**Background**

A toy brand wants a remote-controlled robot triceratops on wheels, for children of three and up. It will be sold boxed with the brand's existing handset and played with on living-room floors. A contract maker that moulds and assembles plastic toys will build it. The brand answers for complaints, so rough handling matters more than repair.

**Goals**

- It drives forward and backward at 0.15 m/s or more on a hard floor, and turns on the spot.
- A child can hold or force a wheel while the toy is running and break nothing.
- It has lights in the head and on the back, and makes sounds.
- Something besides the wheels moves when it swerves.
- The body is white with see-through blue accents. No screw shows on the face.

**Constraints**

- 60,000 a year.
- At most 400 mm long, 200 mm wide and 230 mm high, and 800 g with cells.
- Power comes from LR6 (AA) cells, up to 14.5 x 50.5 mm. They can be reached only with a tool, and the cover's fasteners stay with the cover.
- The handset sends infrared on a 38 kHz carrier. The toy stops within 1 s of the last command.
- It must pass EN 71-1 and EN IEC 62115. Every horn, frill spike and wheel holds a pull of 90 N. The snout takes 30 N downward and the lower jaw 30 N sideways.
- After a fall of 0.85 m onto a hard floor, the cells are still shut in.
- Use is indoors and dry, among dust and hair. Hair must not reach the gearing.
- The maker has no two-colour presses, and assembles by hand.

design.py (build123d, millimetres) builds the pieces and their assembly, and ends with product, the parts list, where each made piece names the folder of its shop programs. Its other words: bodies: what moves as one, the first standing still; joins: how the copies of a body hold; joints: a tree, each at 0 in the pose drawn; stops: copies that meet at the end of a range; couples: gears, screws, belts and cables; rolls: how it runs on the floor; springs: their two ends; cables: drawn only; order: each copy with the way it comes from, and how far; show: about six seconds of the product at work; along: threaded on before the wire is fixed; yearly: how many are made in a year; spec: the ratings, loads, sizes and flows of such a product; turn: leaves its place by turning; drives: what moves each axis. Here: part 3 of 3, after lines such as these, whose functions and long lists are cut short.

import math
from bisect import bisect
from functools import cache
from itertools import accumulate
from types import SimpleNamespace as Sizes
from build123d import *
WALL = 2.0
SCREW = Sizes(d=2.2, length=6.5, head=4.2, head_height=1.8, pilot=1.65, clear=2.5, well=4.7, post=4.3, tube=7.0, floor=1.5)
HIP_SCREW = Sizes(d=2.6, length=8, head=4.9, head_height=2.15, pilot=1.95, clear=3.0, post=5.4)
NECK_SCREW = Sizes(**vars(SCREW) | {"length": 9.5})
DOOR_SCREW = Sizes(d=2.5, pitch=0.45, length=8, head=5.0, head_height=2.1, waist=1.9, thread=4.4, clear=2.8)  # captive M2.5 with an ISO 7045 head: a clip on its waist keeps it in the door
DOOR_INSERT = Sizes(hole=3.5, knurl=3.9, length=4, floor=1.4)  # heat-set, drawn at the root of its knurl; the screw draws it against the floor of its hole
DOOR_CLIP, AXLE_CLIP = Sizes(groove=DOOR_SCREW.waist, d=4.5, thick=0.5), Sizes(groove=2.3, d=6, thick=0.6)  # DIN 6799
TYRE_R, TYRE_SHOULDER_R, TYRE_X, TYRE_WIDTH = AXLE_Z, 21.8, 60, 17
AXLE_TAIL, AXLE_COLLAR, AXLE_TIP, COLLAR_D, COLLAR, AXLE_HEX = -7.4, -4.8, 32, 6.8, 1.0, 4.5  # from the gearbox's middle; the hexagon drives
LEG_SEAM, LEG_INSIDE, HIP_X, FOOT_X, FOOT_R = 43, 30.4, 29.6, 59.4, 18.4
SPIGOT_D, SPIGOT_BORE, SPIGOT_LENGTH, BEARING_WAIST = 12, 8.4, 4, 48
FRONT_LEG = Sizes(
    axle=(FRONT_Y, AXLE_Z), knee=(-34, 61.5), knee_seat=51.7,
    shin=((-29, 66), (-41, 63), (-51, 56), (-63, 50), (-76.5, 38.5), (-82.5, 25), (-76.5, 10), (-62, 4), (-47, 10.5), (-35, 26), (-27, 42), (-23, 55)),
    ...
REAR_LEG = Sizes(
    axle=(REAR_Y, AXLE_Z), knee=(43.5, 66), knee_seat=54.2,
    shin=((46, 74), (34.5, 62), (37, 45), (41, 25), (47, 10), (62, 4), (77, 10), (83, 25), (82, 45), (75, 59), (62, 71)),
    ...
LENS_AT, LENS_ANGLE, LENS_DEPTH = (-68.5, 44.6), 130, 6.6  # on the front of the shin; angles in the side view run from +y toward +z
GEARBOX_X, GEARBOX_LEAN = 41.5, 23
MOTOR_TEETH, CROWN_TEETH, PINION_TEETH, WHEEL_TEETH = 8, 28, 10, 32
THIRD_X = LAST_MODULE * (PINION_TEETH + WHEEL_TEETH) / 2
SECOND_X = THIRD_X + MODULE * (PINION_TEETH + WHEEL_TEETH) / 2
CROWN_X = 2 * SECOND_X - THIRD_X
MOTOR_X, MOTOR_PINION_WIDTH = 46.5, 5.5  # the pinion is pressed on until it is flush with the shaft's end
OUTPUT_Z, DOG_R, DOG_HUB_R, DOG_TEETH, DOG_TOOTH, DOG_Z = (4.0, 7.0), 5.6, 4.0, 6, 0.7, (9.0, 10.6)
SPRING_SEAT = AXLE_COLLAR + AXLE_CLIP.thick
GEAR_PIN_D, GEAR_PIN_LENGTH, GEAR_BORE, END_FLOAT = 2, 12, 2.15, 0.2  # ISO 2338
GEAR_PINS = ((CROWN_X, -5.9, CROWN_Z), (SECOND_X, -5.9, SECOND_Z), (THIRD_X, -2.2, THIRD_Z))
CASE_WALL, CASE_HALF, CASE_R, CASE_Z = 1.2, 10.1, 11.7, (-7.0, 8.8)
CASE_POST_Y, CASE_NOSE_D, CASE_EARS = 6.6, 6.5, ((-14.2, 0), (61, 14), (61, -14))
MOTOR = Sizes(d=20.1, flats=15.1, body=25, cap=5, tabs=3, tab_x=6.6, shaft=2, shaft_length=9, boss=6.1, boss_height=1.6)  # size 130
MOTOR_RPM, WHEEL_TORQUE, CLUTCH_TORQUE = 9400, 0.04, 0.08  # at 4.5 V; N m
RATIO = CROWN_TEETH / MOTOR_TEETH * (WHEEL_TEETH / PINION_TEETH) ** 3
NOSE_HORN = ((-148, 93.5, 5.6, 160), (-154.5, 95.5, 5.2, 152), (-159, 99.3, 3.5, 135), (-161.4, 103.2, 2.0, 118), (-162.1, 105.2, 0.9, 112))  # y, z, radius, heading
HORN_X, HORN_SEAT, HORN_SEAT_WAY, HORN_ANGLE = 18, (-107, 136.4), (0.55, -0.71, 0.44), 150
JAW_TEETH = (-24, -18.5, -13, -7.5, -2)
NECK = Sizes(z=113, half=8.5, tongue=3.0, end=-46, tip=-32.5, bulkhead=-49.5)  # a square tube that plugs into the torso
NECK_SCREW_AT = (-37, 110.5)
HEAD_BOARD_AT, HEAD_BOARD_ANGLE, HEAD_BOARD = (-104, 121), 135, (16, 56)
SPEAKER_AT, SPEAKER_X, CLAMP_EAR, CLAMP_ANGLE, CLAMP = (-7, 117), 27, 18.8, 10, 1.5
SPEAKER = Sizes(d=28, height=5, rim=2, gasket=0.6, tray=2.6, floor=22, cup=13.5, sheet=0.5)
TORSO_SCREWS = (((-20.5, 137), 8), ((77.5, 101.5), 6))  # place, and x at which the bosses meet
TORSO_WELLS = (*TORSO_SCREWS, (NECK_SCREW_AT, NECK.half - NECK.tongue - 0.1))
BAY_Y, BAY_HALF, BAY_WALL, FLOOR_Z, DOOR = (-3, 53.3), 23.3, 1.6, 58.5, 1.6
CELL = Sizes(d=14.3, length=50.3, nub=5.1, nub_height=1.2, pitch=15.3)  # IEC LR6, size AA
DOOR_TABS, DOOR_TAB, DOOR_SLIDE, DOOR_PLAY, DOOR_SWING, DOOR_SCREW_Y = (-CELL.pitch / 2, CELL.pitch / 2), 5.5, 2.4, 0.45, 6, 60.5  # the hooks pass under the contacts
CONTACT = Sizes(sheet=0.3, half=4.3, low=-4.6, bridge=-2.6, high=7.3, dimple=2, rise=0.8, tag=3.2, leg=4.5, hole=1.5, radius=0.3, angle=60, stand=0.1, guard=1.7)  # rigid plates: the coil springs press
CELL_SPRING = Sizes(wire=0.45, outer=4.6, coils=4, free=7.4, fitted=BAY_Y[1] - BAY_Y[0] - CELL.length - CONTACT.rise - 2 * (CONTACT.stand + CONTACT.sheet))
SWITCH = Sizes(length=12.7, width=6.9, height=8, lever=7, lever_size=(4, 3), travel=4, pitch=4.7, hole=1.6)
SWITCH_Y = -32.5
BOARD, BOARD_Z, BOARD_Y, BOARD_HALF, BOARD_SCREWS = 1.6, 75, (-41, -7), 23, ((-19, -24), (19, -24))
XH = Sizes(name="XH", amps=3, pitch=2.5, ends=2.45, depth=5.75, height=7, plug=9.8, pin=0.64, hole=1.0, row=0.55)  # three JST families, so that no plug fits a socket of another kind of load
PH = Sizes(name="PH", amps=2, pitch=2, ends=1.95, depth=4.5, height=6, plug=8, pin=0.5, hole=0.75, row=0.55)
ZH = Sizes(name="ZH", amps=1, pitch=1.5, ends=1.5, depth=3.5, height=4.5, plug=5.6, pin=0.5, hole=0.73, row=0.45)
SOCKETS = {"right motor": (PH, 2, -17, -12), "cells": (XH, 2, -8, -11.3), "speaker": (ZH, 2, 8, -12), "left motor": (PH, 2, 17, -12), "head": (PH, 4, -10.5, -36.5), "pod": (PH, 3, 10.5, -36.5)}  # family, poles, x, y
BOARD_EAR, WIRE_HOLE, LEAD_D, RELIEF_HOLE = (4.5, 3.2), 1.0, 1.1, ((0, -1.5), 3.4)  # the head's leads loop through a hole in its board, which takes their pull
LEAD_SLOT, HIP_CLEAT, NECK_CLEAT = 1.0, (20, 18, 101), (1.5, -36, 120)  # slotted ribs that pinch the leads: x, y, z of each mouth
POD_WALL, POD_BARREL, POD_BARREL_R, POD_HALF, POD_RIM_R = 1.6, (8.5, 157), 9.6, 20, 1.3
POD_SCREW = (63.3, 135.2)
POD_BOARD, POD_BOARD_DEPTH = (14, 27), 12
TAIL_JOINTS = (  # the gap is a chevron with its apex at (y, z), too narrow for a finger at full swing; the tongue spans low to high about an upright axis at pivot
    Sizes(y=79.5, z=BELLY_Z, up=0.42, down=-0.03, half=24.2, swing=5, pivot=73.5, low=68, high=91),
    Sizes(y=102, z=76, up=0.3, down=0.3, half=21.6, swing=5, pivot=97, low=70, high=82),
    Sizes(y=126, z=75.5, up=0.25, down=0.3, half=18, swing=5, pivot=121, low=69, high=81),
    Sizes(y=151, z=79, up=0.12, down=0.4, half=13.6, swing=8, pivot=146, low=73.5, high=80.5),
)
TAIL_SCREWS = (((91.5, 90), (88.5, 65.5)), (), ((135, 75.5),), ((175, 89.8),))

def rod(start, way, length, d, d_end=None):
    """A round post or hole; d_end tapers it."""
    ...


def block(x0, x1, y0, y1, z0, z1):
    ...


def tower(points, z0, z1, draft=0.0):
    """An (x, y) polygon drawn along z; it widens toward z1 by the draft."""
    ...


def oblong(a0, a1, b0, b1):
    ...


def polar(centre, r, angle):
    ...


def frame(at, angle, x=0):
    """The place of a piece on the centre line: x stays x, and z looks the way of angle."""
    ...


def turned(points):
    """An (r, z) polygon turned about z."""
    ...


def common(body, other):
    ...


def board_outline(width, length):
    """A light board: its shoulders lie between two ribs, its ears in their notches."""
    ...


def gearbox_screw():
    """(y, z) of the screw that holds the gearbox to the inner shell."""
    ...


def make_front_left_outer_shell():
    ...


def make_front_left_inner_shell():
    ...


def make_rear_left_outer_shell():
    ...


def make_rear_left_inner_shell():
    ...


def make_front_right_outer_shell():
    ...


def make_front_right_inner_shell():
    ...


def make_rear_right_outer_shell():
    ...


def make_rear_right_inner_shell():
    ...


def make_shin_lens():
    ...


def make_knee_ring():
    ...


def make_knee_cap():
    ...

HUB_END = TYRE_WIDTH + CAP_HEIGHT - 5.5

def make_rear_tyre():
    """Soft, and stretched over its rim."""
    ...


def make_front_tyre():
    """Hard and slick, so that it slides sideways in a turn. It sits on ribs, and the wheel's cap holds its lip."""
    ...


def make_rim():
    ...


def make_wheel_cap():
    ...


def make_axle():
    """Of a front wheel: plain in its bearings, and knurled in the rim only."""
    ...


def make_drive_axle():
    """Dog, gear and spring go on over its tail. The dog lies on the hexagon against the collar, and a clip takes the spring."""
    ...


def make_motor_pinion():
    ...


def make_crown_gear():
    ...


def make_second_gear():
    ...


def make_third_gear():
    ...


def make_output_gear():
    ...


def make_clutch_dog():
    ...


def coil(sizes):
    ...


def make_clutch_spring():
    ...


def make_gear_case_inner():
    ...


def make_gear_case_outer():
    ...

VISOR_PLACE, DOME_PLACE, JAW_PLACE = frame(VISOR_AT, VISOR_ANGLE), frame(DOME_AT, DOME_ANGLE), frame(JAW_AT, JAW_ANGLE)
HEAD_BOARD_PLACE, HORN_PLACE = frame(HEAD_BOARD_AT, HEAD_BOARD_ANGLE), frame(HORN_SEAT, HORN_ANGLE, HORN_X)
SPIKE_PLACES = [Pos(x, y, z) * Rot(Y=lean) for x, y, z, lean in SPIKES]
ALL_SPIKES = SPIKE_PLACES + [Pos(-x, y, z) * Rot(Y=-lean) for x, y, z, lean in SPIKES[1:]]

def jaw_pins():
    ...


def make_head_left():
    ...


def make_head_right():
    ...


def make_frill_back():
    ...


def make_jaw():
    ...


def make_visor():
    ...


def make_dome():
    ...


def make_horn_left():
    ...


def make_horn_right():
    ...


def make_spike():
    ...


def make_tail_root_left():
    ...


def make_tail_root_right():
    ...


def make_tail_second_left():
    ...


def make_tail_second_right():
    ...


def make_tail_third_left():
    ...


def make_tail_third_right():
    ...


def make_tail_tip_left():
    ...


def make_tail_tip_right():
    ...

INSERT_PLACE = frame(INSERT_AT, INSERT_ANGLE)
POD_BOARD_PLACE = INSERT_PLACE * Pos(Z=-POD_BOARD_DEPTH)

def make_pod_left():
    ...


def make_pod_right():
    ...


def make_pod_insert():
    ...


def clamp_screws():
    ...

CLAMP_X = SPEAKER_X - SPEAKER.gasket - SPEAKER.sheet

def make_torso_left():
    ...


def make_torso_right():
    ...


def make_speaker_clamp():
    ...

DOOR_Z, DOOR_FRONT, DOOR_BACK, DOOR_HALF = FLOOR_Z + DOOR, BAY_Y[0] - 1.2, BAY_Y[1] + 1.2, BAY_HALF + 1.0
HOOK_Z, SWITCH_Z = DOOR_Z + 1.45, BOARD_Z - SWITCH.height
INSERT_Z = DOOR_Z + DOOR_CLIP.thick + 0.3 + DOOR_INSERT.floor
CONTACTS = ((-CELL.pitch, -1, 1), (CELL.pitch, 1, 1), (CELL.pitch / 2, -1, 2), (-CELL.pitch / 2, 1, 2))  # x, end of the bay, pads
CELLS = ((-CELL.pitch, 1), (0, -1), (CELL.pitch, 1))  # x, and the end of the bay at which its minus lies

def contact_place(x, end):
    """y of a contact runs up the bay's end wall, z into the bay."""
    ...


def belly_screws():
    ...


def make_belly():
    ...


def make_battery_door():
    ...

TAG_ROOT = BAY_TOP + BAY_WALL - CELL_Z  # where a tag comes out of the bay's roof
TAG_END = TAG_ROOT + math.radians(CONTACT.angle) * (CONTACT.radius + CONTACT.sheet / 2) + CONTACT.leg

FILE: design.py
TAG_HOLE = 1.6  # from its end


def pad_middles(pads):
    return [(k - (pads - 1) / 2) * CELL.pitch for k in range(pads)]


def contact_outline(pads, top=TAG_END):
    """A pad with a tag for each cell; a bridge joins two of them."""
    c, points = CONTACT, []
    for x in pad_middles(pads):
        half = [(c.half, c.bridge), (c.half, c.high), (c.tag / 2, c.high), (c.tag / 2, top)]
        points += [(x - a, y) for a, y in half] + [(x + a, y) for a, y in half[::-1]]
    return [(points[0][0], c.low), *points[1:-1], (points[-1][0], c.low)]


def contact_plate(pads, top):
    c = CONTACT
    with BuildPart() as plate:
        add(tower(contact_outline(pads, top), 0, c.sheet))
        for z, mode in ((c.sheet, Mode.ADD), (0, Mode.SUBTRACT)):
            add([rod((x, 0, z), (0, 0, 1), c.rise, c.dimple + 2 * c.rise, c.dimple) for x in pad_middles(pads)], mode=mode)
    return plate.part


def contact(pads):
    """As fitted: its tags are bent over on the bay's roof."""
    c, centre = CONTACT, (TAG_ROOT, -CONTACT.radius)
    with BuildPart() as strip:
        add(contact_plate(pads, TAG_ROOT))
        for x in pad_middles(pads):
            with BuildSketch(Plane.YZ.offset(x - c.tag / 2)):
                with BuildLine():
                    arcs = [CenterArc(centre, r, 90, -c.angle) for r in (c.radius, c.radius + c.sheet)]
                    Line(arcs[0] @ 0, arcs[1] @ 0)
                    Polyline(arcs[0] @ 1, *(polar(tuple(arc @ 1), c.leg, -c.angle) for arc in arcs), arcs[1] @ 1)
                make_face()
            extrude(amount=c.tag)
            add(frame(tag_eye(), 90 - c.angle, x) * rod((0, 0, -1), (0, 0, 1), 2, c.hole), mode=Mode.SUBTRACT)
    return strip.part


def tag_eye():
    """(y, z) of the hole in a bent tag."""
    c = CONTACT
    return polar(polar((TAG_ROOT, -c.radius), c.radius + c.sheet / 2, 90 - c.angle), c.leg - TAG_HOLE, -c.angle)


def make_end_contact():
    return contact(1)


def make_link_contact():
    return contact(2)


def make_cell_spring():
    return coil(CELL_SPRING)


# ---------------------------------------------------------------- Circuit boards, bare

def socket_pins(name):
    family, poles, x, y = SOCKETS[name]
    return [(x + (k - (poles - 1) / 2) * family.pitch, y + family.row) for k in range(poles)]


def switch_pins():
    return [(0, SWITCH_Y + k * SWITCH.pitch) for k in (-1, 0, 1)]


def main_board_outline():
    half = [(BOARD_HALF - 5, BOARD_Y[0]), (BOARD_HALF, BOARD_Y[0] + 8), (BOARD_HALF, BOARD_Y[1])]
    return half + [(-x, y) for x, y in half[::-1]]


def wire_pads(count, y):
    return [((k - (count - 1) / 2) * 2.54, y) for k in range(count)]


HEAD_PADS, POD_PADS = wire_pads(4, 6), wire_pads(3, -10.5)


def bare_board(outline, holes):
    with BuildPart() as board:
        with BuildSketch():
            Polygon(*outline, align=None)
            for places, d in holes:
                with Locations(*places):
                    Circle(d / 2, mode=Mode.SUBTRACT)
        extrude(amount=BOARD)
    return board.part


def make_main_board():
    return bare_board(main_board_outline(), [(BOARD_SCREWS, SCREW.clear), (switch_pins(), SWITCH.hole), *((socket_pins(name), family.hole) for name, (family, *_) in SOCKETS.items())])


def make_head_board():
    return bare_board(board_outline(*HEAD_BOARD), [(HEAD_PADS, WIRE_HOLE), ([RELIEF_HOLE[0]], RELIEF_HOLE[1])])


def make_pod_board():
    return bare_board(board_outline(*POD_BOARD), [(POD_PADS, WIRE_HOLE)])


# ---------------------------------------------------------------- Bought pieces

def pan_screw(size, tip, tip_d):
    r, head, top = size.d / 2, size.head / 2, size.head_height
    recess = tower(oblong(-0.28 * size.head, 0.28 * size.head, -0.3, 0.3), 0.35 * top, top + 1)
    with BuildPart() as screw:
        add(turned([(0, -size.length), (tip_d / 2, -size.length), (r, tip - size.length), (r, 0), (head, 0), (head, 0.55 * top), (0.66 * head, top), (0, top)]))
        add([recess, Rot(Z=90) * recess], mode=Mode.SUBTRACT)
    return screw.part


@cache
def make_screw():
    return pan_screw(SCREW, 0.8 * SCREW.d, 0.4)


@cache
def make_hip_screw():
    return pan_screw(HIP_SCREW, 0.8 * HIP_SCREW.d, 0.5)


def make_neck_screw():
    return pan_screw(NECK_SCREW, 0.8 * SCREW.d, 0.4)


def make_door_screw():
    s = DOOR_SCREW
    with BuildPart() as screw:
        add(pan_screw(s, 0.3, 1.9))
        add(turned(oblong(s.waist / 2, s.d, s.thread - s.length, 0)), mode=Mode.SUBTRACT)
    return screw.part


def e_clip(size):
    """It opens toward +x."""
    with BuildPart() as clip:
        with BuildSketch():
            Circle(size.d / 2)
            Circle(size.groove / 2, mode=Mode.SUBTRACT)
            Polygon((0, -0.42 * size.groove), (size.d, -0.7 * size.groove), (size.d, 0.7 * size.groove), (0, 0.42 * size.groove), align=None, mode=Mode.SUBTRACT)
        extrude(amount=size.thick)
    return clip.part


def make_door_clip():
    return e_clip(DOOR_CLIP)


def make_axle_clip():
    return e_clip(AXLE_CLIP)


def make_door_insert():
    with BuildPart() as insert:  # knurled outside
        with BuildSketch():
            Circle(DOOR_INSERT.hole / 2)
            Circle(DOOR_SCREW.d / 2, mode=Mode.SUBTRACT)
        extrude(amount=-DOOR_INSERT.length)
    return insert.part


@cache
def make_dowel():
    with BuildPart() as dowel:
        add(rod((0, 0, 0), (0, 0, 1), GEAR_PIN_LENGTH, GEAR_PIN_D))
        chamfer(dowel.edges().filter_by(GeomType.CIRCLE), 0.2)
    return dowel.part


def make_cell():
    top = CELL.length - CELL.nub_height
    with BuildPart() as cell:
        add(rod((0, 0, 0), (0, 0, 1), top, CELL.d))
        chamfer(cell.edges().filter_by(GeomType.CIRCLE), 0.4)
        add(rod((0, 0, top), (0, 0, 1), CELL.nub_height, CELL.nub))
    return cell.part


def make_motor():
    """The can's front lies on z = 0; its flats face along y."""
    def can(less_by, z0, z1):
        return common(rod((0, 0, z0), (0, 0, 1), z1 - z0, MOTOR.d - less_by), block(-20, 20, (less_by - MOTOR.flats) / 2, (MOTOR.flats - less_by) / 2, z0, z1))
    with BuildPart() as motor:
        add(can(0, MOTOR.cap - MOTOR.body, 0))
        fillet(motor.faces().sort_by(Axis.Z)[-1].edges(), 0.9)
        add(can(1, -MOTOR.body, MOTOR.cap - MOTOR.body))
        add([rod((0, 0, 0), (0, 0, 1), MOTOR.boss_height, MOTOR.boss), rod((0, 0, -MOTOR.body), (0, 0, -1), MOTOR.tabs / 2, MOTOR.boss)])
        add([block(x - 0.2, x + 0.2, -1, 1, -MOTOR.body - MOTOR.tabs, -MOTOR.body) for x in (-MOTOR.tab_x, MOTOR.tab_x)])
        add(rod((0, 0, -2.6), (0, 0, 1), 6, MOTOR.shaft + 0.04), mode=Mode.SUBTRACT)
    return motor.part


def make_motor_shaft():
    with BuildPart() as shaft:
        add(rod((0, 0, -2.5), (0, 0, 1), MOTOR.shaft_length + 2.5, MOTOR.shaft))
        chamfer(shaft.edges().group_by(Axis.Z)[-1], 0.2)
    return shaft.part


def make_motor_capacitor():
    """A ceramic disc whose legs, along x, end on the motor's terminals."""
    reach = MOTOR.tab_x - 0.2
    with BuildPart() as capacitor:
        add(rod((0, 0, -0.8), (0, 0, 1), 1.6, 4))
        fillet(capacitor.edges().filter_by(GeomType.CIRCLE), 0.6)
        add(rod((-reach, 0, 0.5), (1, 0, 0), 2 * reach, 0.45))
    return capacitor.part


def make_speaker_basket():
    s = SPEAKER
    rim, floor, top = s.d / 2 - s.rim - 0.8, s.floor / 2, -s.gasket
    with BuildPart() as basket:
        add(turned([(0, -s.tray), (floor, -s.tray), (rim, top), (s.d / 2, top), (s.d / 2, top - s.sheet), (rim + 0.5, top - s.sheet), (floor + 0.4, -s.tray - s.sheet), (0, -s.tray - s.sheet)]))
        with PolarLocations((s.cup + s.floor) / 4, 6):
            Cylinder(1.1, 20, mode=Mode.SUBTRACT)
        add(rod((0, 0, -s.height), (0, 0, 1), s.height - s.tray, s.cup))  # magnet cup
        fillet(basket.edges().group_by(Axis.Z)[0], 0.5)
    return basket.part


def make_speaker_cone():
    s = SPEAKER
    edge, coil, low = s.d / 2 - s.rim - 0.02, 0.36 * s.cup, 0.6 - s.tray
    line = [(0, low + 1.2), (coil / 2, low + 0.9), (coil, low), (edge - 2.8, -s.gasket), (edge - 1.8, 0.2 - s.gasket), (edge - 0.8, -s.gasket), (edge, -s.gasket)]
    with BuildPart() as cone:
        add(turned(line + [(r, z + 0.25) for r, z in line[::-1]]))
    return cone.part


def make_speaker_gasket():
    with BuildPart() as gasket:
        with BuildSketch():
            Circle(SPEAKER.d / 2)
            Circle(SPEAKER.d / 2 - SPEAKER.rim, mode=Mode.SUBTRACT)
        extrude(amount=-SPEAKER.gasket)
    return gasket.part


SPEAKER_PADS = [(x, -(SPEAKER.floor + SPEAKER.cup) / 4, -SPEAKER.tray - SPEAKER.sheet - 0.6) for x in (-1.35, 1.35)]


def make_speaker_terminals():
    _, y, z = SPEAKER_PADS[0]
    with BuildPart() as terminals:
        add(block(-2.6, 2.6, y - 1.8, y + 1.8, z, z + 0.6))
        add([rod(pad, (0, 0, -1), 0.2, 2.2) for pad in SPEAKER_PADS])
    return terminals.part


def make_switch_body():
    s, (long, wide) = SWITCH, SWITCH.lever_size
    with BuildPart() as body:
        add(block(0.2 - s.length / 2, s.length / 2 - 0.2, 0.2 - s.width / 2, s.width / 2 - 0.2, 0, s.height))
        add(block(-s.length / 2, s.length / 2, -s.width / 2, s.width / 2, 0.8, s.height))  # steel frame
        with Locations((0, 0, s.height)):
            Box(long + s.travel + 0.2, wide + 0.2, 2, mode=Mode.SUBTRACT)
        with Locations(*((k * s.pitch, 0, -1.2) for k in (-1, 0, 1))):
            Box(1.2, 0.4, 4)
    return body.part


def make_switch_lever():
    s, (long, wide) = SWITCH, SWITCH.lever_size
    with BuildPart() as lever:
        add(block(-(s.travel + long) / 2, (long - s.travel) / 2, -wide / 2, wide / 2, s.height - 0.95, s.height + s.lever))
    return lever.part

def plug_body(family, poles, grip=0.0):
    """A JST plug where it lies in its socket, with its key; it holds by friction."""
    half, depth = (poles - 1) * family.pitch / 2 + family.ends - 0.5 + grip, family.depth / 2 + grip
    return [block(-half, half, 0.5 - depth, depth - 0.5, 1.2, family.height), block(-0.5, 0.5, -depth, 0, 2, family.height)]


def socket(family, poles):
    half, depth = (poles - 1) * family.pitch / 2 + family.ends, family.depth / 2
    with BuildPart() as header:
        add(block(-half, half, -depth, depth, 0, family.height))
        add(plug_body(family, poles), mode=Mode.SUBTRACT)
        with Locations((0, family.row, -1.7)), GridLocations(family.pitch, 0, poles, 1):
            Box(family.pin, family.pin, 3.4)
    return header.part


def plug(family, poles):
    half, depth = (poles - 1) * family.pitch / 2 + family.ends, family.depth / 2
    with BuildPart() as housing:
        add([*plug_body(family, poles, 0.015), block(-half, half, -depth, depth, family.height, family.plug)])
    return housing.part


def make_cell_socket():
    return socket(XH, 2)


def make_speaker_socket():
    return socket(ZH, 2)


def make_two_pole_socket():
    return socket(PH, 2)


def make_three_pole_socket():
    return socket(PH, 3)


def make_four_pole_socket():
    return socket(PH, 4)


def make_cell_plug():
    return plug(XH, 2)


def make_speaker_plug():
    return plug(ZH, 2)


def make_two_pole_plug():
    return plug(PH, 2)


def make_three_pole_plug():
    return plug(PH, 3)


def make_four_pole_plug():
    return plug(PH, 4)


# ---------------------------------------------------------------- Places

SIDES = (1, -1)  # left, right
LEGS = [(leg, side) for leg in (FRONT_LEG, REAR_LEG) for side in SIDES]


def across(side, x, at, way=1):
    """On that side at (y, z), with z looking outward (way 1) or inward."""
    return Plane((side * x, *at), x_dir=(0, 1, 0), z_dir=(side * way, 0, 0)).location


def upside_down(at):
    return Pos(*at) * Rot(X=180)


GEARBOXES = [Plane((side * GEARBOX_X, *REAR_LEG.axle), x_dir=(0, *polar((0, 0), 1, 90 + GEARBOX_LEAN)), z_dir=(side, 0, 0)).location for side in SIDES]
MOTORS = [box * Plane((MOTOR_X, 0, 0), x_dir=(0, 1, 0), z_dir=(-1, 0, 0)).location for box in GEARBOXES]
WHEELS = [across(side, TYRE_X, leg.axle) for leg, side in LEGS]
KNEES = [across(side, leg.knee_seat, leg.knee) for leg, side in LEGS]
SPEAKER_PLACE = across(1, SPEAKER_X, SPEAKER_AT)
SWITCH_PLACE = Plane((0, SWITCH_Y, BOARD_Z), x_dir=(0, 1, 0), z_dir=(0, 0, -1)).location
CELL_SPRINGS = [contact_place(*cell) * Pos(Z=CONTACT.sheet) for cell in CELLS]


def sockets(*kind):
    return [Pos(x, y, BOARD_Z + BOARD) for family, poles, x, y in SOCKETS.values() if (family, poles) == kind]


def copies(piece, places):
    return [place * piece for place in places]


if __name__ == "__main__":
    screw = make_screw()
    assembly = Compound(children=[
        Pos() * make_torso_left(),  # Torso left-1
        Pos() * make_torso_right(),  # Torso right-1
        *copies(screw, [across(1, meet - SCREW.floor, at, -1) for at, meet in TORSO_SCREWS]),  # Torso screw
        Pos() * make_belly(),  # Belly-1
        *copies(screw, [upside_down((x, y, z - SCREW.floor)) for x, y, z in belly_screws()]),  # Belly screw
        Pos() * make_battery_door(),  # Battery door-1
        upside_down((0, DOOR_SCREW_Y, FLOOR_Z)) * make_door_screw(),  # Door screw-1
        Pos(0, DOOR_SCREW_Y, DOOR_Z) * make_door_clip(),  # Door clip-1
        Pos(0, DOOR_SCREW_Y, INSERT_Z + DOOR_INSERT.length) * make_door_insert(),  # Door insert-1
        *copies(make_cell(), [spring * Pos(Z=CELL_SPRING.fitted) for spring in CELL_SPRINGS]),  # Cell
        *copies(make_cell_spring(), CELL_SPRINGS),  # Cell spring
        *copies(make_end_contact(), [contact_place(x, end) for x, end, _ in CONTACTS[:2]]),  # End contact
        *copies(make_link_contact(), [contact_place(x, end) for x, end, _ in CONTACTS[2:]]),  # Link contact
        Pos(Z=BOARD_Z) * make_main_board(),  # Main board-1
        *copies(screw, [Pos(*at, BOARD_Z + BOARD) for at in BOARD_SCREWS]),  # Board screw
        SWITCH_PLACE * make_switch_body(),  # Switch body-1
        SWITCH_PLACE * make_switch_lever(),  # Switch lever-1
        *copies(make_cell_socket(), sockets(XH, 2)),  # Cell socket
        *copies(make_speaker_socket(), sockets(ZH, 2)),  # Speaker socket
        *copies(make_two_pole_socket(), sockets(PH, 2)),  # Two-pole socket
        *copies(make_three_pole_socket(), sockets(PH, 3)),  # Three-pole socket
        *copies(make_four_pole_socket(), sockets(PH, 4)),  # Four-pole socket
        *copies(make_cell_plug(), sockets(XH, 2)),  # Cell plug
        *copies(make_speaker_plug(), sockets(ZH, 2)),  # Speaker plug
        *copies(make_two_pole_plug(), sockets(PH, 2)),  # Two-pole plug
        *copies(make_three_pole_plug(), sockets(PH, 3)),  # Three-pole plug
        *copies(make_four_pole_plug(), sockets(PH, 4)),  # Four-pole plug
        SPEAKER_PLACE * make_speaker_basket(),  # Speaker basket-1
        SPEAKER_PLACE * make_speaker_cone(),  # Speaker cone-1
        SPEAKER_PLACE * make_speaker_gasket(),  # Speaker gasket-1
        SPEAKER_PLACE * make_speaker_terminals(),  # Speaker terminals-1
        across(1, CLAMP_X - CLAMP, SPEAKER_AT) * Rot(Z=CLAMP_ANGLE) * make_speaker_clamp(),  # Speaker clamp-1
        *copies(screw, [across(1, CLAMP_X - CLAMP, at, -1) for at in clamp_screws()]),  # Clamp screw

        Pos() * make_head_left(),  # Head left-1
        Pos() * make_head_right(),  # Head right-1
        Pos() * make_frill_back(),  # Frill back-1
        across(1, TORSO_WELLS[-1][1] - SCREW.floor, NECK_SCREW_AT, -1) * make_neck_screw(),  # Neck screw-1
        JAW_PLACE * make_jaw(),  # Jaw-1
        *copies(make_dowel(), [across(1, -GEAR_PIN_LENGTH / 2, at) for at in jaw_pins()]),  # Jaw pin
        VISOR_PLACE * make_visor(),  # Visor-1
        DOME_PLACE * make_dome(),  # Dome-1
        HORN_PLACE * make_horn_left(),  # Horn left-1
        frame(HORN_SEAT, HORN_ANGLE, -HORN_X) * make_horn_right(),  # Horn right-1
        *copies(make_spike(), ALL_SPIKES),  # Spike
        HEAD_BOARD_PLACE * make_head_board(),  # Head board-1

        Pos() * make_pod_left(),  # Pod left-1
        Pos() * make_pod_right(),  # Pod right-1
        *copies(screw, [across(-1, SCREW.floor, at) for at in (POD_BARREL, POD_SCREW)]),  # Pod screw
        INSERT_PLACE * make_pod_insert(),  # Pod insert-1
        POD_BOARD_PLACE * make_pod_board(),  # Pod board-1

        Pos() * make_tail_root_left(),  # Tail root left-1
        Pos() * make_tail_root_right(),  # Tail root right-1
        Pos() * make_tail_second_left(),  # Tail second left-1
        Pos() * make_tail_second_right(),  # Tail second right-1
        Pos() * make_tail_third_left(),  # Tail third left-1
        Pos() * make_tail_third_right(),  # Tail third right-1
        Pos() * make_tail_tip_left(),  # Tail tip left-1
        Pos() * make_tail_tip_right(),  # Tail tip right-1
        *copies(screw, [across(-1, SCREW.floor, at) for places in TAIL_SCREWS for at in places]),  # Tail screw

        Pos() * make_front_left_outer_shell(),  # Front left outer shell-1
        Pos() * make_front_left_inner_shell(),  # Front left inner shell-1
        Pos() * make_front_right_outer_shell(),  # Front right outer shell-1
        Pos() * make_front_right_inner_shell(),  # Front right inner shell-1
        Pos() * make_rear_left_outer_shell(),  # Rear left outer shell-1
        Pos() * make_rear_left_inner_shell(),  # Rear left inner shell-1
        Pos() * make_rear_right_outer_shell(),  # Rear right outer shell-1
        Pos() * make_rear_right_inner_shell(),  # Rear right inner shell-1
        *copies(screw, [across(side, LEG_SEAM - SCREW.floor, at, -1) for leg, side in LEGS for at in leg.screws]),  # Leg screw
        *copies(make_hip_screw(), [across(side, HIP_X - WALL, at, -1) for leg, side in LEGS for at in leg.hip_screws]),  # Hip screw
        *copies(make_shin_lens(), [frame(LENS_AT, LENS_ANGLE, side * LEG_SEAM) for side in SIDES]),  # Shin lens
        *copies(make_knee_ring(), KNEES),  # Knee ring
        *copies(make_knee_cap(), KNEES),  # Knee cap
        *copies(screw, [knee * upside_down((0, 0, -WALL)) for knee in KNEES]),  # Knee screw

        *copies(make_axle(), [across(side, GEARBOX_X, FRONT_LEG.axle) for side in SIDES]),  # Axle
        *copies(make_drive_axle(), GEARBOXES),  # Drive axle
        *copies(make_rim(), WHEELS),  # Rim
        *copies(make_front_tyre(), WHEELS[:2]),  # Front tyre
        *copies(make_rear_tyre(), WHEELS[2:]),  # Rear tyre
        *copies(make_wheel_cap(), [wheel * Pos(Z=TYRE_WIDTH) for wheel in WHEELS]),  # Wheel cap
        *copies(screw, [wheel * Pos(Z=HUB_END + SCREW.floor) for wheel in WHEELS]),  # Cap screw

        *copies(make_gear_case_inner(), GEARBOXES),  # Gear case inner
        *copies(make_gear_case_outer(), GEARBOXES),  # Gear case outer
        *copies(screw, [box * Pos(*at, SCREW.floor) for box in GEARBOXES for at in CASE_EARS]),  # Case screw
        *copies(screw, [across(side, GEARBOX_X + CASE_Z[0] - SCREW.floor, gearbox_screw(), -1) for side in SIDES]),  # Gearbox screw
        *copies(make_dowel(), [box * Pos(x, 0, z) for box in GEARBOXES for x, z, _ in GEAR_PINS]),  # Gear pin
        *copies(make_motor(), MOTORS),  # Motor
        *copies(make_motor_shaft(), MOTORS),  # Motor shaft
        *copies(make_motor_capacitor(), [motor * Pos(Z=-MOTOR.body - MOTOR.tabs) for motor in MOTORS]),  # Motor capacitor
        *copies(make_motor_pinion(), [motor * Pos(Z=MOTOR.shaft_length - MOTOR_PINION_WIDTH) for motor in MOTORS]),  # Motor pinion
        *copies(make_crown_gear(), [box * Pos(X=CROWN_X) for box in GEARBOXES]),  # Crown gear
        *copies(make_second_gear(), [box * Pos(X=SECOND_X) for box in GEARBOXES]),  # Second gear
        *copies(make_third_gear(), [box * Pos(X=THIRD_X) for box in GEARBOXES]),  # Third gear
        *copies(make_output_gear(), GEARBOXES),  # Output gear
        *copies(make_clutch_dog(), GEARBOXES),  # Clutch dog
        *copies(make_clutch_spring(), [box * Pos(Z=SPRING_SEAT) for box in GEARBOXES]),  # Clutch spring
        *copies(make_axle_clip(), [box * Pos(Z=AXLE_COLLAR) for box in GEARBOXES]),  # Axle clip
    ])


# ---------------------------------------------------------------- The product

WHITE, GREY, SMOKE = "white plastic", "#5d6068 plastic", "#14161f plastic"
BLUE, DEEP_BLUE = "#1565c0 plastic", "#0c2c8a plastic"  # one tinted resin, darker over the head's inside
HANDS = ("left", "right")
LEG_NAMES = [f"{end} {hand}" for end in ("Front", "Rear") for hand in HANDS]
TYRES = [f"{end} tyre-{k}" for end in ("Front", "Rear") for k in (1, 2)]
AXLES = [f"{kind}-{k}" for kind in ("Axle", "Drive axle") for k in (1, 2)]
TAIL_NAMES = ("root", "second", "third", "tip")
GEARS = ("Third gear", "Second gear", "Crown gear")
UP, DOWN, LEFT, RIGHT = [0, 0, 1], [0, 0, -1], [1, 0, 0], [-1, 0, 0]


def made(material, finish, *names, **more):
    return {name: {"folder": name.lower().replace(" ", "_"), "material": material, "finish": finish, **more} for name in names}


def bought(what, *names, **more):
    return {name: {"bought": what, **more} for name in names}


def numbered(name, first, count):
    return [f"{name}-{first + k}" for k in range(count)]


def point(place, *at):
    return [round(v, 3) for v in (place * Pos(*at)).position]


def heading(place, *way):
    return [round(v, 5) for v in (place * Pos(*way)).position - place.position]


def put(what, way=None, travel=40):
    return {"put": [what] if isinstance(what, str) else what} | ({"from": way, "travel": travel} if way else {})


def group(name, *steps):
    return {"group": name, "steps": list(steps)}


def lead(colour, *points):
    """A stranded wire of 26 AWG through points."""
    points = [Vector(*p) for p in points]
    ways = [(b - a).normalized() for a, b in zip(points, points[1:])]
    return {"d": LEAD_D, "finish": f"{colour} plastic", "through": [["frame", list(p), list((a + b).normalized())] for p, a, b in zip(points, ways[:1] + ways, ways + ways[-1:])]}


def plug_end(name, k, rise=4):
    """The last stretch of a lead, straight down into its plug."""
    top = BOARD_Z + BOARD + SOCKETS[name][0].plug
    return [(*socket_pins(name)[k], z) for z in (top + rise, top)]


def cell_leads():
    (plus, minus), (y, z) = (contact_place(x, end) for x, end, _ in CONTACTS[:2]), tag_eye()
    red = lead("red", point(plus, 0, y + 0.3, z + 0.2), point(plus, 0, y + 5, z + 2), (-13, -5, 94), *plug_end("cells", 0))
    black = lead("black", point(minus, 0, y + 0.3, z + 0.2), point(minus, 0, y + 4, z + 6), (4, 15, 86), (-4, -5, 94), *plug_end("cells", 1))
    return [red, black]


def motor_leads(n):
    """The flank's cleat takes their pull. The right pair runs on for 150 in a loop over the cell bay, and is plugged in while its flank stands 80 off."""
    side, (y, z), end = SIDES[n], REAR_LEG.spigot, -MOTOR.body - MOTOR.tabs
    (mouth, cleat_y, cleat_z), leads = HIP_CLEAT, []
    loop = [(19, 8, 102), (10, 5, 104), (4, 15, 105), (4, 45, 102), (10, 54, 97), (17, 45, 92), (18, 15, 92)] if side < 0 else []
    for k, colour in enumerate(("red", "black")):
        way = 2 * k - 1
        tab_at = point(MOTORS[n], side * way * (MOTOR.tab_x + 0.2), 0, end)
        above = point(MOTORS[n], side * way * MOTOR.tab_x, 0, end - 3)
        hip = [(side * x, y + 1.2 * way, z + 1.5 * way) for x in (HIP_X + 3, HIP_X - SPIGOT_LENGTH)]
        held = [(side * (mouth + 2.4 - 0.7 * way), cleat_y + step, cleat_z) for step in (4, -2)]
        slack = [(side * x, v, w + 0.8 * way) for x, v, w in loop]
        leads.append(lead(colour, tab_at, above, *hip, *held, *slack, (side * 17 + way, -4, 95), *plug_end(f"{HANDS[n]} motor", k)))
    return leads


def speaker_leads():
    return [lead(colour, point(SPEAKER_PLACE, x, y, z - 0.2), point(SPEAKER_PLACE, x, y, z - 4), (12 + 2 * k, x - 10, 100), *plug_end("speaker", k)) for k, (colour, (x, y, z)) in enumerate(zip(("yellow", "white"), SPEAKER_PADS))]


def head_leads():
    """The left flank's cleat holds them off the seam and the neck screw's tube. Their loop in the head lets it stand 80 ahead while the torso is closed."""
    (mouth, cleat_y, cleat_z), (_, hole_y), leads = NECK_CLEAT, RELIEF_HOLE[0], []
    loop = [(-8, -96, 111), (-18, -97, 108), (-17, -107, 105), (0, -111, 105), (17, -107, 105), (21, -97, 108), (15, -88, 113), (6, -89, 116)]
    for k, (colour, (x, y)) in enumerate(zip(("red", "blue", "green", "black"), HEAD_PADS)):
        step = 1.2 * (k - 1.5)
        u, v = math.copysign(0.6, x), hole_y + (0.6 if k in (0, 3) else -0.6)
        relief = [point(HEAD_BOARD_PLACE, *p) for p in ((x, y, BOARD), (x, y, BOARD + 1.5), ((x + u) / 2, (y + v) / 2, BOARD + 5), (u, v, BOARD + 1.5), (u, v, -2))]
        neck = [(step + 1, -83, NECK.z + 4), (step + 2, NECK.end - 4, NECK.z + 4.5)]
        held = [(mouth + 3 + step, cleat_y + along, cleat_z) for along in (-3, 3)]
        leads.append(lead(colour, *relief, *((a, b, c + step) for a, b, c in loop), *neck, *held, (step, -20, 114), (step - 7, -19, 102), (1.6 * k - 13, -28, 96), *plug_end("head", k)))
    return leads


def pod_leads():
    return [lead(colour, point(POD_BOARD_PLACE, x, y, 0), point(POD_BOARD_PLACE, x, y, -4), (5 + x, -5, 110), (10 + x, -30, 97), *plug_end("pod", k)) for k, (colour, (x, y)) in enumerate(zip(("red", "orange", "blue"), POD_PADS))]


def gearbox_steps(n):
    k, name, out = n + 1, HANDS[n], [SIDES[n], 0, 0]
    shaft = heading(MOTORS[n], 0, 0, 1)
    return [group(f"{name} motor", put([f"Motor-{k}", f"Motor shaft-{k}"]), put(f"Motor pinion-{k}", shaft, 10), put(f"Motor capacitor-{k}", [-v for v in shaft], 10)),
            group(f"{name} clutch", put(f"Drive axle-{k}"), *(put(f"{piece}-{k}", [-SIDES[n], 0, 0], 25) for piece in ("Clutch dog", "Output gear", "Clutch spring")), put(f"Axle clip-{k}", heading(GEARBOXES[n], -1, 0, 0), 10)),
            group(f"{name} gearbox", put(f"Gear case inner-{k}"), put(numbered("Gear pin", 3 * n + 1, 3), out, 20), *(put(f"{gear}-{k}", out, 20) for gear in GEARS[::-1]),
                  put(f"@{name} motor", out, 25), put(f"@{name} clutch", out, 25), put(f"Gear case outer-{k}", out), put(numbered("Case screw", 3 * n + 1, 3), out, 25))]


def leg_steps(n):
    (leg, side), name, k = LEGS[n], LEG_NAMES[n], n + 1
    out, inward = [side, 0, 0], [-side, 0, 0]
    screws = numbered("Leg screw", 1 + sum(len(other.screws) for other, _ in LEGS[:n]), len(leg.screws))
    inside = [put(f"Axle-{k}", out), put(f"Shin lens-{k}", out, 25)] if leg is FRONT_LEG else [put(f"@{HANDS[n - 2]} gearbox", out), put(f"Gearbox screw-{k - 2}", inward, 20)]
    return [group(f"{name} cover", put(f"{name} outer shell-1"), put(f"Knee ring-{k}", out, 15), put(f"Knee cap-{k}", out, 15), put(f"Knee screw-{k}", inward, 20)),
            group(f"{name} wheel", put(f"Rim-{k}"), put(TYRES[n], out, 30)),
            group(f"{name} leg", put(f"{name} inner shell-1"), *inside, put(f"@{name} cover", out), put(screws, inward, 25), put(f"@{name} wheel", out, 25), put(f"Wheel cap-{k}", out, 15), put(f"Cap screw-{k}", out, 20))]


def hip_steps(n):
    side = LEGS[n][1]
    return [put(f"@{LEG_NAMES[n]} leg", [side, 0, 0], 30), put(numbered("Hip screw", 2 * n + 1, 2), [-side, 0, 0])]


def face_steps(n):
    spikes = [{"put": [f"Spike-{k + 1}"], "path": [heading(ALL_SPIKES[k], 0, 0, -15), [0, 40, 0]]} for k in range(3 * n + 1, 3 * n + 4)]
    return [put(f"Head {HANDS[n]}-1"), *spikes, put(f"Horn {HANDS[n]}-1", heading(HORN_PLACE, 0, 0, 1))]


def tail_steps(k):
    name, screws = TAIL_NAMES[k], numbered("Tail screw", 1 + sum(map(len, TAIL_SCREWS[:k])), len(TAIL_SCREWS[k]))
    rest = [put(f"@tail {later}", RIGHT) for later in TAIL_NAMES[k + 1:k + 2]]
    return group(f"tail {name}", put(f"Tail {name} left-1"), *rest, put(f"Tail {name} right-1", RIGHT), *([put(screws, RIGHT)] if screws else []))


def hinge(name, on, at, axis, **more):
    return {"name": name, "type": "hinge", "on": on, "moves": name, "at": at, "axis": axis, **more}


def sway(way):
    """The whole tail at the end of its swing (way 1 or -1), or straight (way 0)."""
    return {f"tail {name}": way * joint.swing for name, joint in zip(TAIL_NAMES, TAIL_JOINTS)}


WHEEL_JOINTS = [f"{name.lower()} wheel" for name in LEG_NAMES]
PLUG_KINDS = {"Cell": (XH, 2), "Speaker": (ZH, 2), "Two-pole": (PH, 2), "Three-pole": (PH, 3), "Four-pole": (PH, 4)}
PLUGS = [(name, k + 1) for name, kind in PLUG_KINDS.items() for k in range(len(sockets(*kind)))]
CONTACT_NAMES = [f"{kind} contact-{k}" for kind in ("End", "Link") for k in (1, 2)]
SPRUNG_CONTACTS = list(zip(numbered("Cell spring", 1, 3), ("Link contact-2", "Link contact-1", "End contact-2")))
SPEAKER_PARTS = [f"Speaker {part}-1" for part in ("basket", "cone", "gasket", "terminals")]
MOTOR_NAME, SPEAKER_NAME, SWITCH_NAME = "small brushed DC motor 130, 6 V, 12500 rpm, knurled shaft", "small loudspeaker 28 x 5, 8 ohm, 0.5 W", "slide switch SPDT, 2 A, 12.7 x 6.9, 4 mm travel, lever 7"
ABUSE = [{"on": "Horn left-1", "newtons": 90, "way": heading(HORN_PLACE, 0, 0, 1)}, {"on": "Spike-3", "newtons": 90, "way": heading(SPIKE_PLACES[2], 0, 0, 1)}, {"on": "Rim-3", "newtons": 90, "way": LEFT},  # a toy's pull test
         {"on": "Head left-1", "newtons": 30, "way": DOWN, "at": [0, *NOSE_HORN[0][:2]]}, {"on": "Jaw-1", "newtons": 30, "way": LEFT, "at": point(JAW_PLACE, 0, JAW_TEETH[0], 0)}]

product = {
    "name": "Wheeled triceratops robot toy",
    "yearly": 60000,
    "pieces": {
        **made("ABS", WHITE, "Torso left", "Torso right", "Belly", "Battery door", "Speaker clamp", "Head left", "Head right", "Frill back", "Pod left", "Pod right",
               *(f"Tail {name} {hand}" for name in TAIL_NAMES for hand in HANDS), *(f"{name} {half} shell" for name in LEG_NAMES for half in ("outer", "inner")),
               "Knee cap", "Rim", "Wheel cap"),
        **made("ABS", GREY, "Jaw"),
        **made("PC", BLUE, "Horn left", "Horn right", "Spike", "Shin lens", "Knee ring"),
        **made("PC", DEEP_BLUE, "Visor", "Dome"),
        **made("PC", SMOKE, "Pod insert"),
        **made("TPE", "black rubber", "Rear tyre"),
        **made("HDPE", "black plastic", "Front tyre"),
        **made("acetal (POM)", WHITE, "Gear case inner", "Gear case outer", "Motor pinion", "Second gear", "Output gear"),
        **made("PA6", "#e8e0c8 plastic", "Crown gear", "Third gear", "Clutch dog"),
        **made("cold-heading steel C10C", "zinc steel", "Axle", "Drive axle"),
        **made("spring steel", "steel", "Clutch spring"),
        **made("spring steel", "nickel", "Cell spring"),
        **made("steel DC01", "nickel", "End contact", "Link contact", set=True),
        **made("FR4", "green plastic", "Main board", "Head board", "Pod board"),
        **bought("TAPPING 2.2x6.5", *(f"{use} screw" for use in ("Torso", "Belly", "Board", "Clamp", "Pod", "Tail", "Leg", "Knee", "Cap", "Case", "Gearbox"))),
        **bought("TAPPING 2.2x9.5", "Neck screw"),
        **bought("TAPPING 2.6x8", "Hip screw"),
        **bought("captive pan head screw M2.5 x 8, waisted to 1.9", "Door screw", material="steel", finish="zinc steel", grams=0.5,
                 threads=[{"male": True, "d": DOOR_SCREW.d, "pitch": DOOR_SCREW.pitch, "from": [0, 0, DOOR_SCREW.thread - DOOR_SCREW.length], "to": [0, 0, -DOOR_SCREW.length]}]),
        **bought("DIN6799 1.9", "Door clip"),
        **bought("DIN6799 2.3", "Axle clip"),
        **bought("INSERT M2.5x4", "Door insert"),
        **bought("ISO2338 2x12", "Gear pin", "Jaw pin"),
        **bought("CELL AA", "Cell", grams=23),
        **bought(MOTOR_NAME, "Motor", material="steel", finish="zinc steel", grams=16.6),
        **bought(MOTOR_NAME, "Motor shaft", material="steel", finish="steel", grams=0.27),
        **bought("ceramic disc capacitor 100 nF 50 V", "Motor capacitor", material="ceramic", finish="#c8842c plastic", grams=0.1),
        **bought(SPEAKER_NAME, "Speaker basket", material="zinc steel", finish="zinc steel", grams=5.2),
        **bought(SPEAKER_NAME, "Speaker cone", material="paper or polyester film", finish="black", grams=0.16, flexible=True),
        **bought(SPEAKER_NAME, "Speaker gasket", material="grey board", finish="grey", grams=0.08),
        **bought(SPEAKER_NAME, "Speaker terminals", material="epoxy board with solder pads", finish="green", grams=0.03),
        **bought(SWITCH_NAME, "Switch body", material="zinc steel", finish="zinc steel", grams=1.54),
        **bought(SWITCH_NAME, "Switch lever", material="pom", finish="black plastic", grams=0.3),
        **{f"{name} {part}": {"bought": f"JST {family.name} {kind}, {poles} poles, {family.amps} A", "material": "PA66 with tinned brass contacts", "finish": WHITE, "grams": 0.04 * family.pitch * poles}
           for name, (family, poles) in PLUG_KINDS.items() for part, kind in (("socket", "header"), ("plug", "crimp plug"))},
    },
    "bodies": {
        "frame": ["Torso left-1"],
        **{name: [TYRES[k], AXLES[k], *(f"{piece}-{k + 1}" for piece in ("Rim", "Wheel cap", "Cap screw"))] + [f"{piece}-{k - 1}" for piece in ("Clutch dog", "Output gear", "Clutch spring", "Axle clip") if k > 1] for k, name in enumerate(WHEEL_JOINTS)},
        **{f"{hand} {gear.lower()}": [f"{gear}-{k + 1}"] for k, hand in enumerate(HANDS) for gear in GEARS},
        **{f"{hand} rotor": [f"Motor shaft-{k + 1}", f"Motor pinion-{k + 1}"] for k, hand in enumerate(HANDS)},
        **{f"tail {name}": [f"Tail {name} {hand}-1" for hand in HANDS] + numbered("Tail screw", 1 + sum(map(len, TAIL_SCREWS[:k])), len(TAIL_SCREWS[k])) for k, name in enumerate(TAIL_NAMES)},
        "power": ["Switch lever-1"],
    },
    "joins": [
        *([axle, f"Rim-{k}", "press"] for k, axle in enumerate(AXLES, 1)),
        *([f"Rear tyre-{k}", f"Rim-{k + 2}", "press"] for k in (1, 2)),
        *([f"Motor shaft-{k}", f"Motor pinion-{k}", "press"] for k in (1, 2)),
        *([f"Motor capacitor-{k}", f"Motor-{k}", "solder"] for k in (1, 2)),
        ["Head left-1", "Head right-1", "glue"], ["Tail second left-1", "Tail second right-1", "glue"],
        *([piece, f"Head {hand}-1", "glue"] for hand in HANDS for piece in (f"Horn {hand}-1", "Frill back-1", "Visor-1")),
        *([f"Spike-{k}", f"Head {HANDS[k > 4]}-1", "glue"] for k in range(1, 8)),
        *([contact, "Belly-1", "stake"] for contact in CONTACT_NAMES),  # they stand in T-slots; their tags are bent over, not upset
        *([spring, contact, "solder"] for spring, contact in SPRUNG_CONTACTS),
        ["Door insert-1", "Belly-1", "press"],  # its knurl is melted in
        ["Switch body-1", "Main board-1", "solder"],
        *([f"{kind} socket-{k}", "Main board-1", "solder"] for kind, k in PLUGS),
        *([f"{kind} plug-{k}", f"{kind} socket-{k}", "press"] for kind, k in PLUGS),  # they hold by their friction locks and pull off by hand
    ],
    "joints": [
        *(hinge(name, "frame", point(wheel, 0, 0, 0), LEFT) for name, wheel in zip(WHEEL_JOINTS, WHEELS)),
        *(hinge(f"{hand} {gear.lower()}", "frame", point(box, x, 0, 0), LEFT) for hand, box in zip(HANDS, GEARBOXES) for gear, x in zip(GEARS, (THIRD_X, SECOND_X, CROWN_X))),
        *(hinge(f"{hand} rotor", "frame", point(motor, 0, 0, 0), heading(motor, 0, 0, -1)) for hand, motor in zip(HANDS, MOTORS)),
        *(hinge(f"tail {name}", f"tail {TAIL_NAMES[k - 1]}" if k else "frame", [0, joint.pivot, joint.z], UP, range=[-joint.swing, joint.swing], holds_by="hand") for k, (name, joint) in enumerate(zip(TAIL_NAMES, TAIL_JOINTS))),
        {"name": "power", "type": "slide", "on": "frame", "moves": "power", "at": [0, SWITCH_Y, SWITCH_Z], "axis": [0, 1, 0], "range": [0, SWITCH.travel]},
    ],
    "stops": [{"joint": f"tail {name}", "at": -side * TAIL_JOINTS[k].swing, "between": [f"Tail {name} {hand}-1", f"Tail {TAIL_NAMES[k - 1]} {hand}-1" if k else f"Torso {hand}-1"]} for k, name in enumerate(TAIL_NAMES) for side, hand in zip(SIDES, HANDS)],
    "couples": [couple for k, (side, hand) in enumerate(zip(SIDES, HANDS), 1) for couple in (
        {"follows": f"{hand} third gear", "drive": f"rear {hand} wheel", "ratio": -WHEEL_TEETH / PINION_TEETH, "between": [f"Third gear-{k}", f"Output gear-{k}"]},
        {"follows": f"{hand} second gear", "drive": f"{hand} third gear", "ratio": -WHEEL_TEETH / PINION_TEETH, "between": [f"Second gear-{k}", f"Third gear-{k}"]},
        {"follows": f"{hand} crown gear", "drive": f"{hand} second gear", "ratio": -WHEEL_TEETH / PINION_TEETH, "between": [f"Crown gear-{k}", f"Second gear-{k}"]},
        {"follows": f"{hand} rotor", "drive": f"{hand} crown gear", "ratio": side * CROWN_TEETH / MOTOR_TEETH, "between": [f"Motor pinion-{k}", f"Crown gear-{k}"]})],
    "drives": [{"joint": f"rear {hand} wheel", "by": [f"Motor-{k}", f"Motor shaft-{k}"], "rated": WHEEL_TORQUE, "peak": CLUTCH_TORQUE, "speed": round(6 * MOTOR_RPM / RATIO)} for k, hand in enumerate(HANDS, 1)],
    "springs": [{"copy": f"Clutch spring-{k}", "from": [f"rear {hand} wheel", point(box, 0, 0, SPRING_SEAT)], "to": [f"rear {hand} wheel", point(box, 0, 0, OUTPUT_Z[0])]} for k, (hand, box) in enumerate(zip(HANDS, GEARBOXES), 1)]
    + [{"copy": f"Cell spring-{k}", "from": ["frame", point(place, 0, 0, 0)], "to": ["frame", point(place, 0, 0, CELL_SPRING.fitted)]} for k, place in enumerate(CELL_SPRINGS, 1)],
    "rolls": {"along": [0, -1, 0], "wheels": [list(pair) for pair in zip(WHEEL_JOINTS, TYRES)]},
    # One rail: three AA cells, 4.5 V, 2 A at most. Cell leads -> main board -> MOSFET against reversed cells -> slide switch, which stops everything -> resettable fuse, 1.1 A.
    # A 5.6 V, 3 W zener diode across the rail takes what the motors generate when the toy is pushed: 0.25 A at most, as the clutches slip.
    # Left and right motor, 0.2 A running, 0.4 A with its clutch slipping and 0.75 A stalled: one bridge of the DRV8833 each (1.5 A from 2.7 V), by two leads through the hip.
    # The bridges limit each motor to 0.6 A by its sense resistor; the controller ramps every start, and stops them half a second after the last command.
    # Loudspeaker, 0.3 A at its peaks: a voice chip and a transistor on the main board, by two leads.
    # Head board, with two blue lamps and the infrared receiver, 20 mA: four leads through the neck (plus, lamps, signal, minus).
    # Pod board, with a red and a blue lamp, 20 mA: three leads (plus, red, blue). There are no brakes, encoders or fans.
    "cables": [*cell_leads(), *motor_leads(0), *motor_leads(1), *speaker_leads(), *head_leads(), *pod_leads()],
    "order": [
        *gearbox_steps(0), *gearbox_steps(1), *(step for n in range(4) for step in leg_steps(n)), *(tail_steps(k) for k in (3, 2, 1, 0)),
        group("right face", *face_steps(1)),
        group("head", *face_steps(0), put(numbered("Jaw pin", 1, 2), RIGHT, 20), *(put(f"{piece}-1", RIGHT, 70) for piece in ("Spike", "Head board", "Visor", "Dome", "Jaw", "Frill back")), put("@right face", RIGHT, 80)),
        group("pod", put("Pod left-1"), put("Pod insert-1", RIGHT), put("Pod right-1", RIGHT), put(numbered("Pod screw", 1, 2), RIGHT)),
        group("left flank", put("Torso left-1"), *hip_steps(0), *hip_steps(2), put(SPEAKER_PARTS, RIGHT), put("Speaker clamp-1", RIGHT), put(numbered("Clamp screw", 1, 2), RIGHT),
              *(put(what, RIGHT) for what in ("Pod board-1", "@pod"))),
        group("right flank", put("Torso right-1"), *hip_steps(1), *hip_steps(3)),
        group("board", put("Main board-1"), put([f"{kind} socket-{k}" for kind, k in PLUGS], UP, 15), put(["Switch body-1", "Switch lever-1"], DOWN, 15)),
        *(group(contact, put(contact), put(spring, heading(place, 0, 0, 1), 10)) for (spring, contact), place in zip(SPRUNG_CONTACTS, CELL_SPRINGS)),
        group("door", put("Battery door-1"), put("Door screw-1", DOWN, 15), put("Door clip-1", RIGHT, 10)),
        put("Belly-1"), put("Door insert-1", UP, 20), put("End contact-1", DOWN, 30), *(put(f"@{contact}", DOWN, 30) for _, contact in SPRUNG_CONTACTS), put("@board", UP), put(numbered("Board screw", 1, 2), UP, 20),
        put("@tail root", UP), put("@left flank", LEFT, 80), put(["Belly screw-2", "Belly screw-4"], DOWN, 90),
        put([f"{kind} plug-{k}" for kind, k in PLUGS], UP, 8),  # from the open right side; the right flank and the head wait in their nests, within their leads' slack
        put("@right flank", RIGHT, 80), put(numbered("Torso screw", 1, len(TORSO_SCREWS)), RIGHT, 70), put(["Belly screw-1", "Belly screw-3"], DOWN, 90),
        put("@head", [0, -1, 0], 70), put("Neck screw-1", RIGHT, 70), put(numbered("Cell", 1, 3), DOWN, 80),
        {"put": ["@door"], "turn": {"at": [0, DOOR_FRONT, INSERT_Z + DOOR_INSERT.length / 2], "axis": LEFT, "angle": -DOOR_SWING}, "path": [[0, DOOR_SLIDE - 0.3, 0], [0, 0, -70]]},  # it hooks in, and its screw draws it shut
    ],
    "show": [
        {"move": {"power": SWITCH.travel}, "seconds": 0.4}, {"light": True, "seconds": 0.4},
        {"move": {"roll": 160, **sway(1)}, "seconds": 1.2}, {"move": {"roll": 320, **sway(-1)}, "seconds": 1.2},
        {"move": sway(1), "seconds": 0.6}, {"move": {"roll": 160, **sway(-1)}, "seconds": 1.2}, {"move": {"roll": 0, **sway(0)}, "seconds": 1.2},
    ],
    "spec": {"size": [358, 176, 205], "grams": 660, "volts": 4.5, "loads": ABUSE},
}
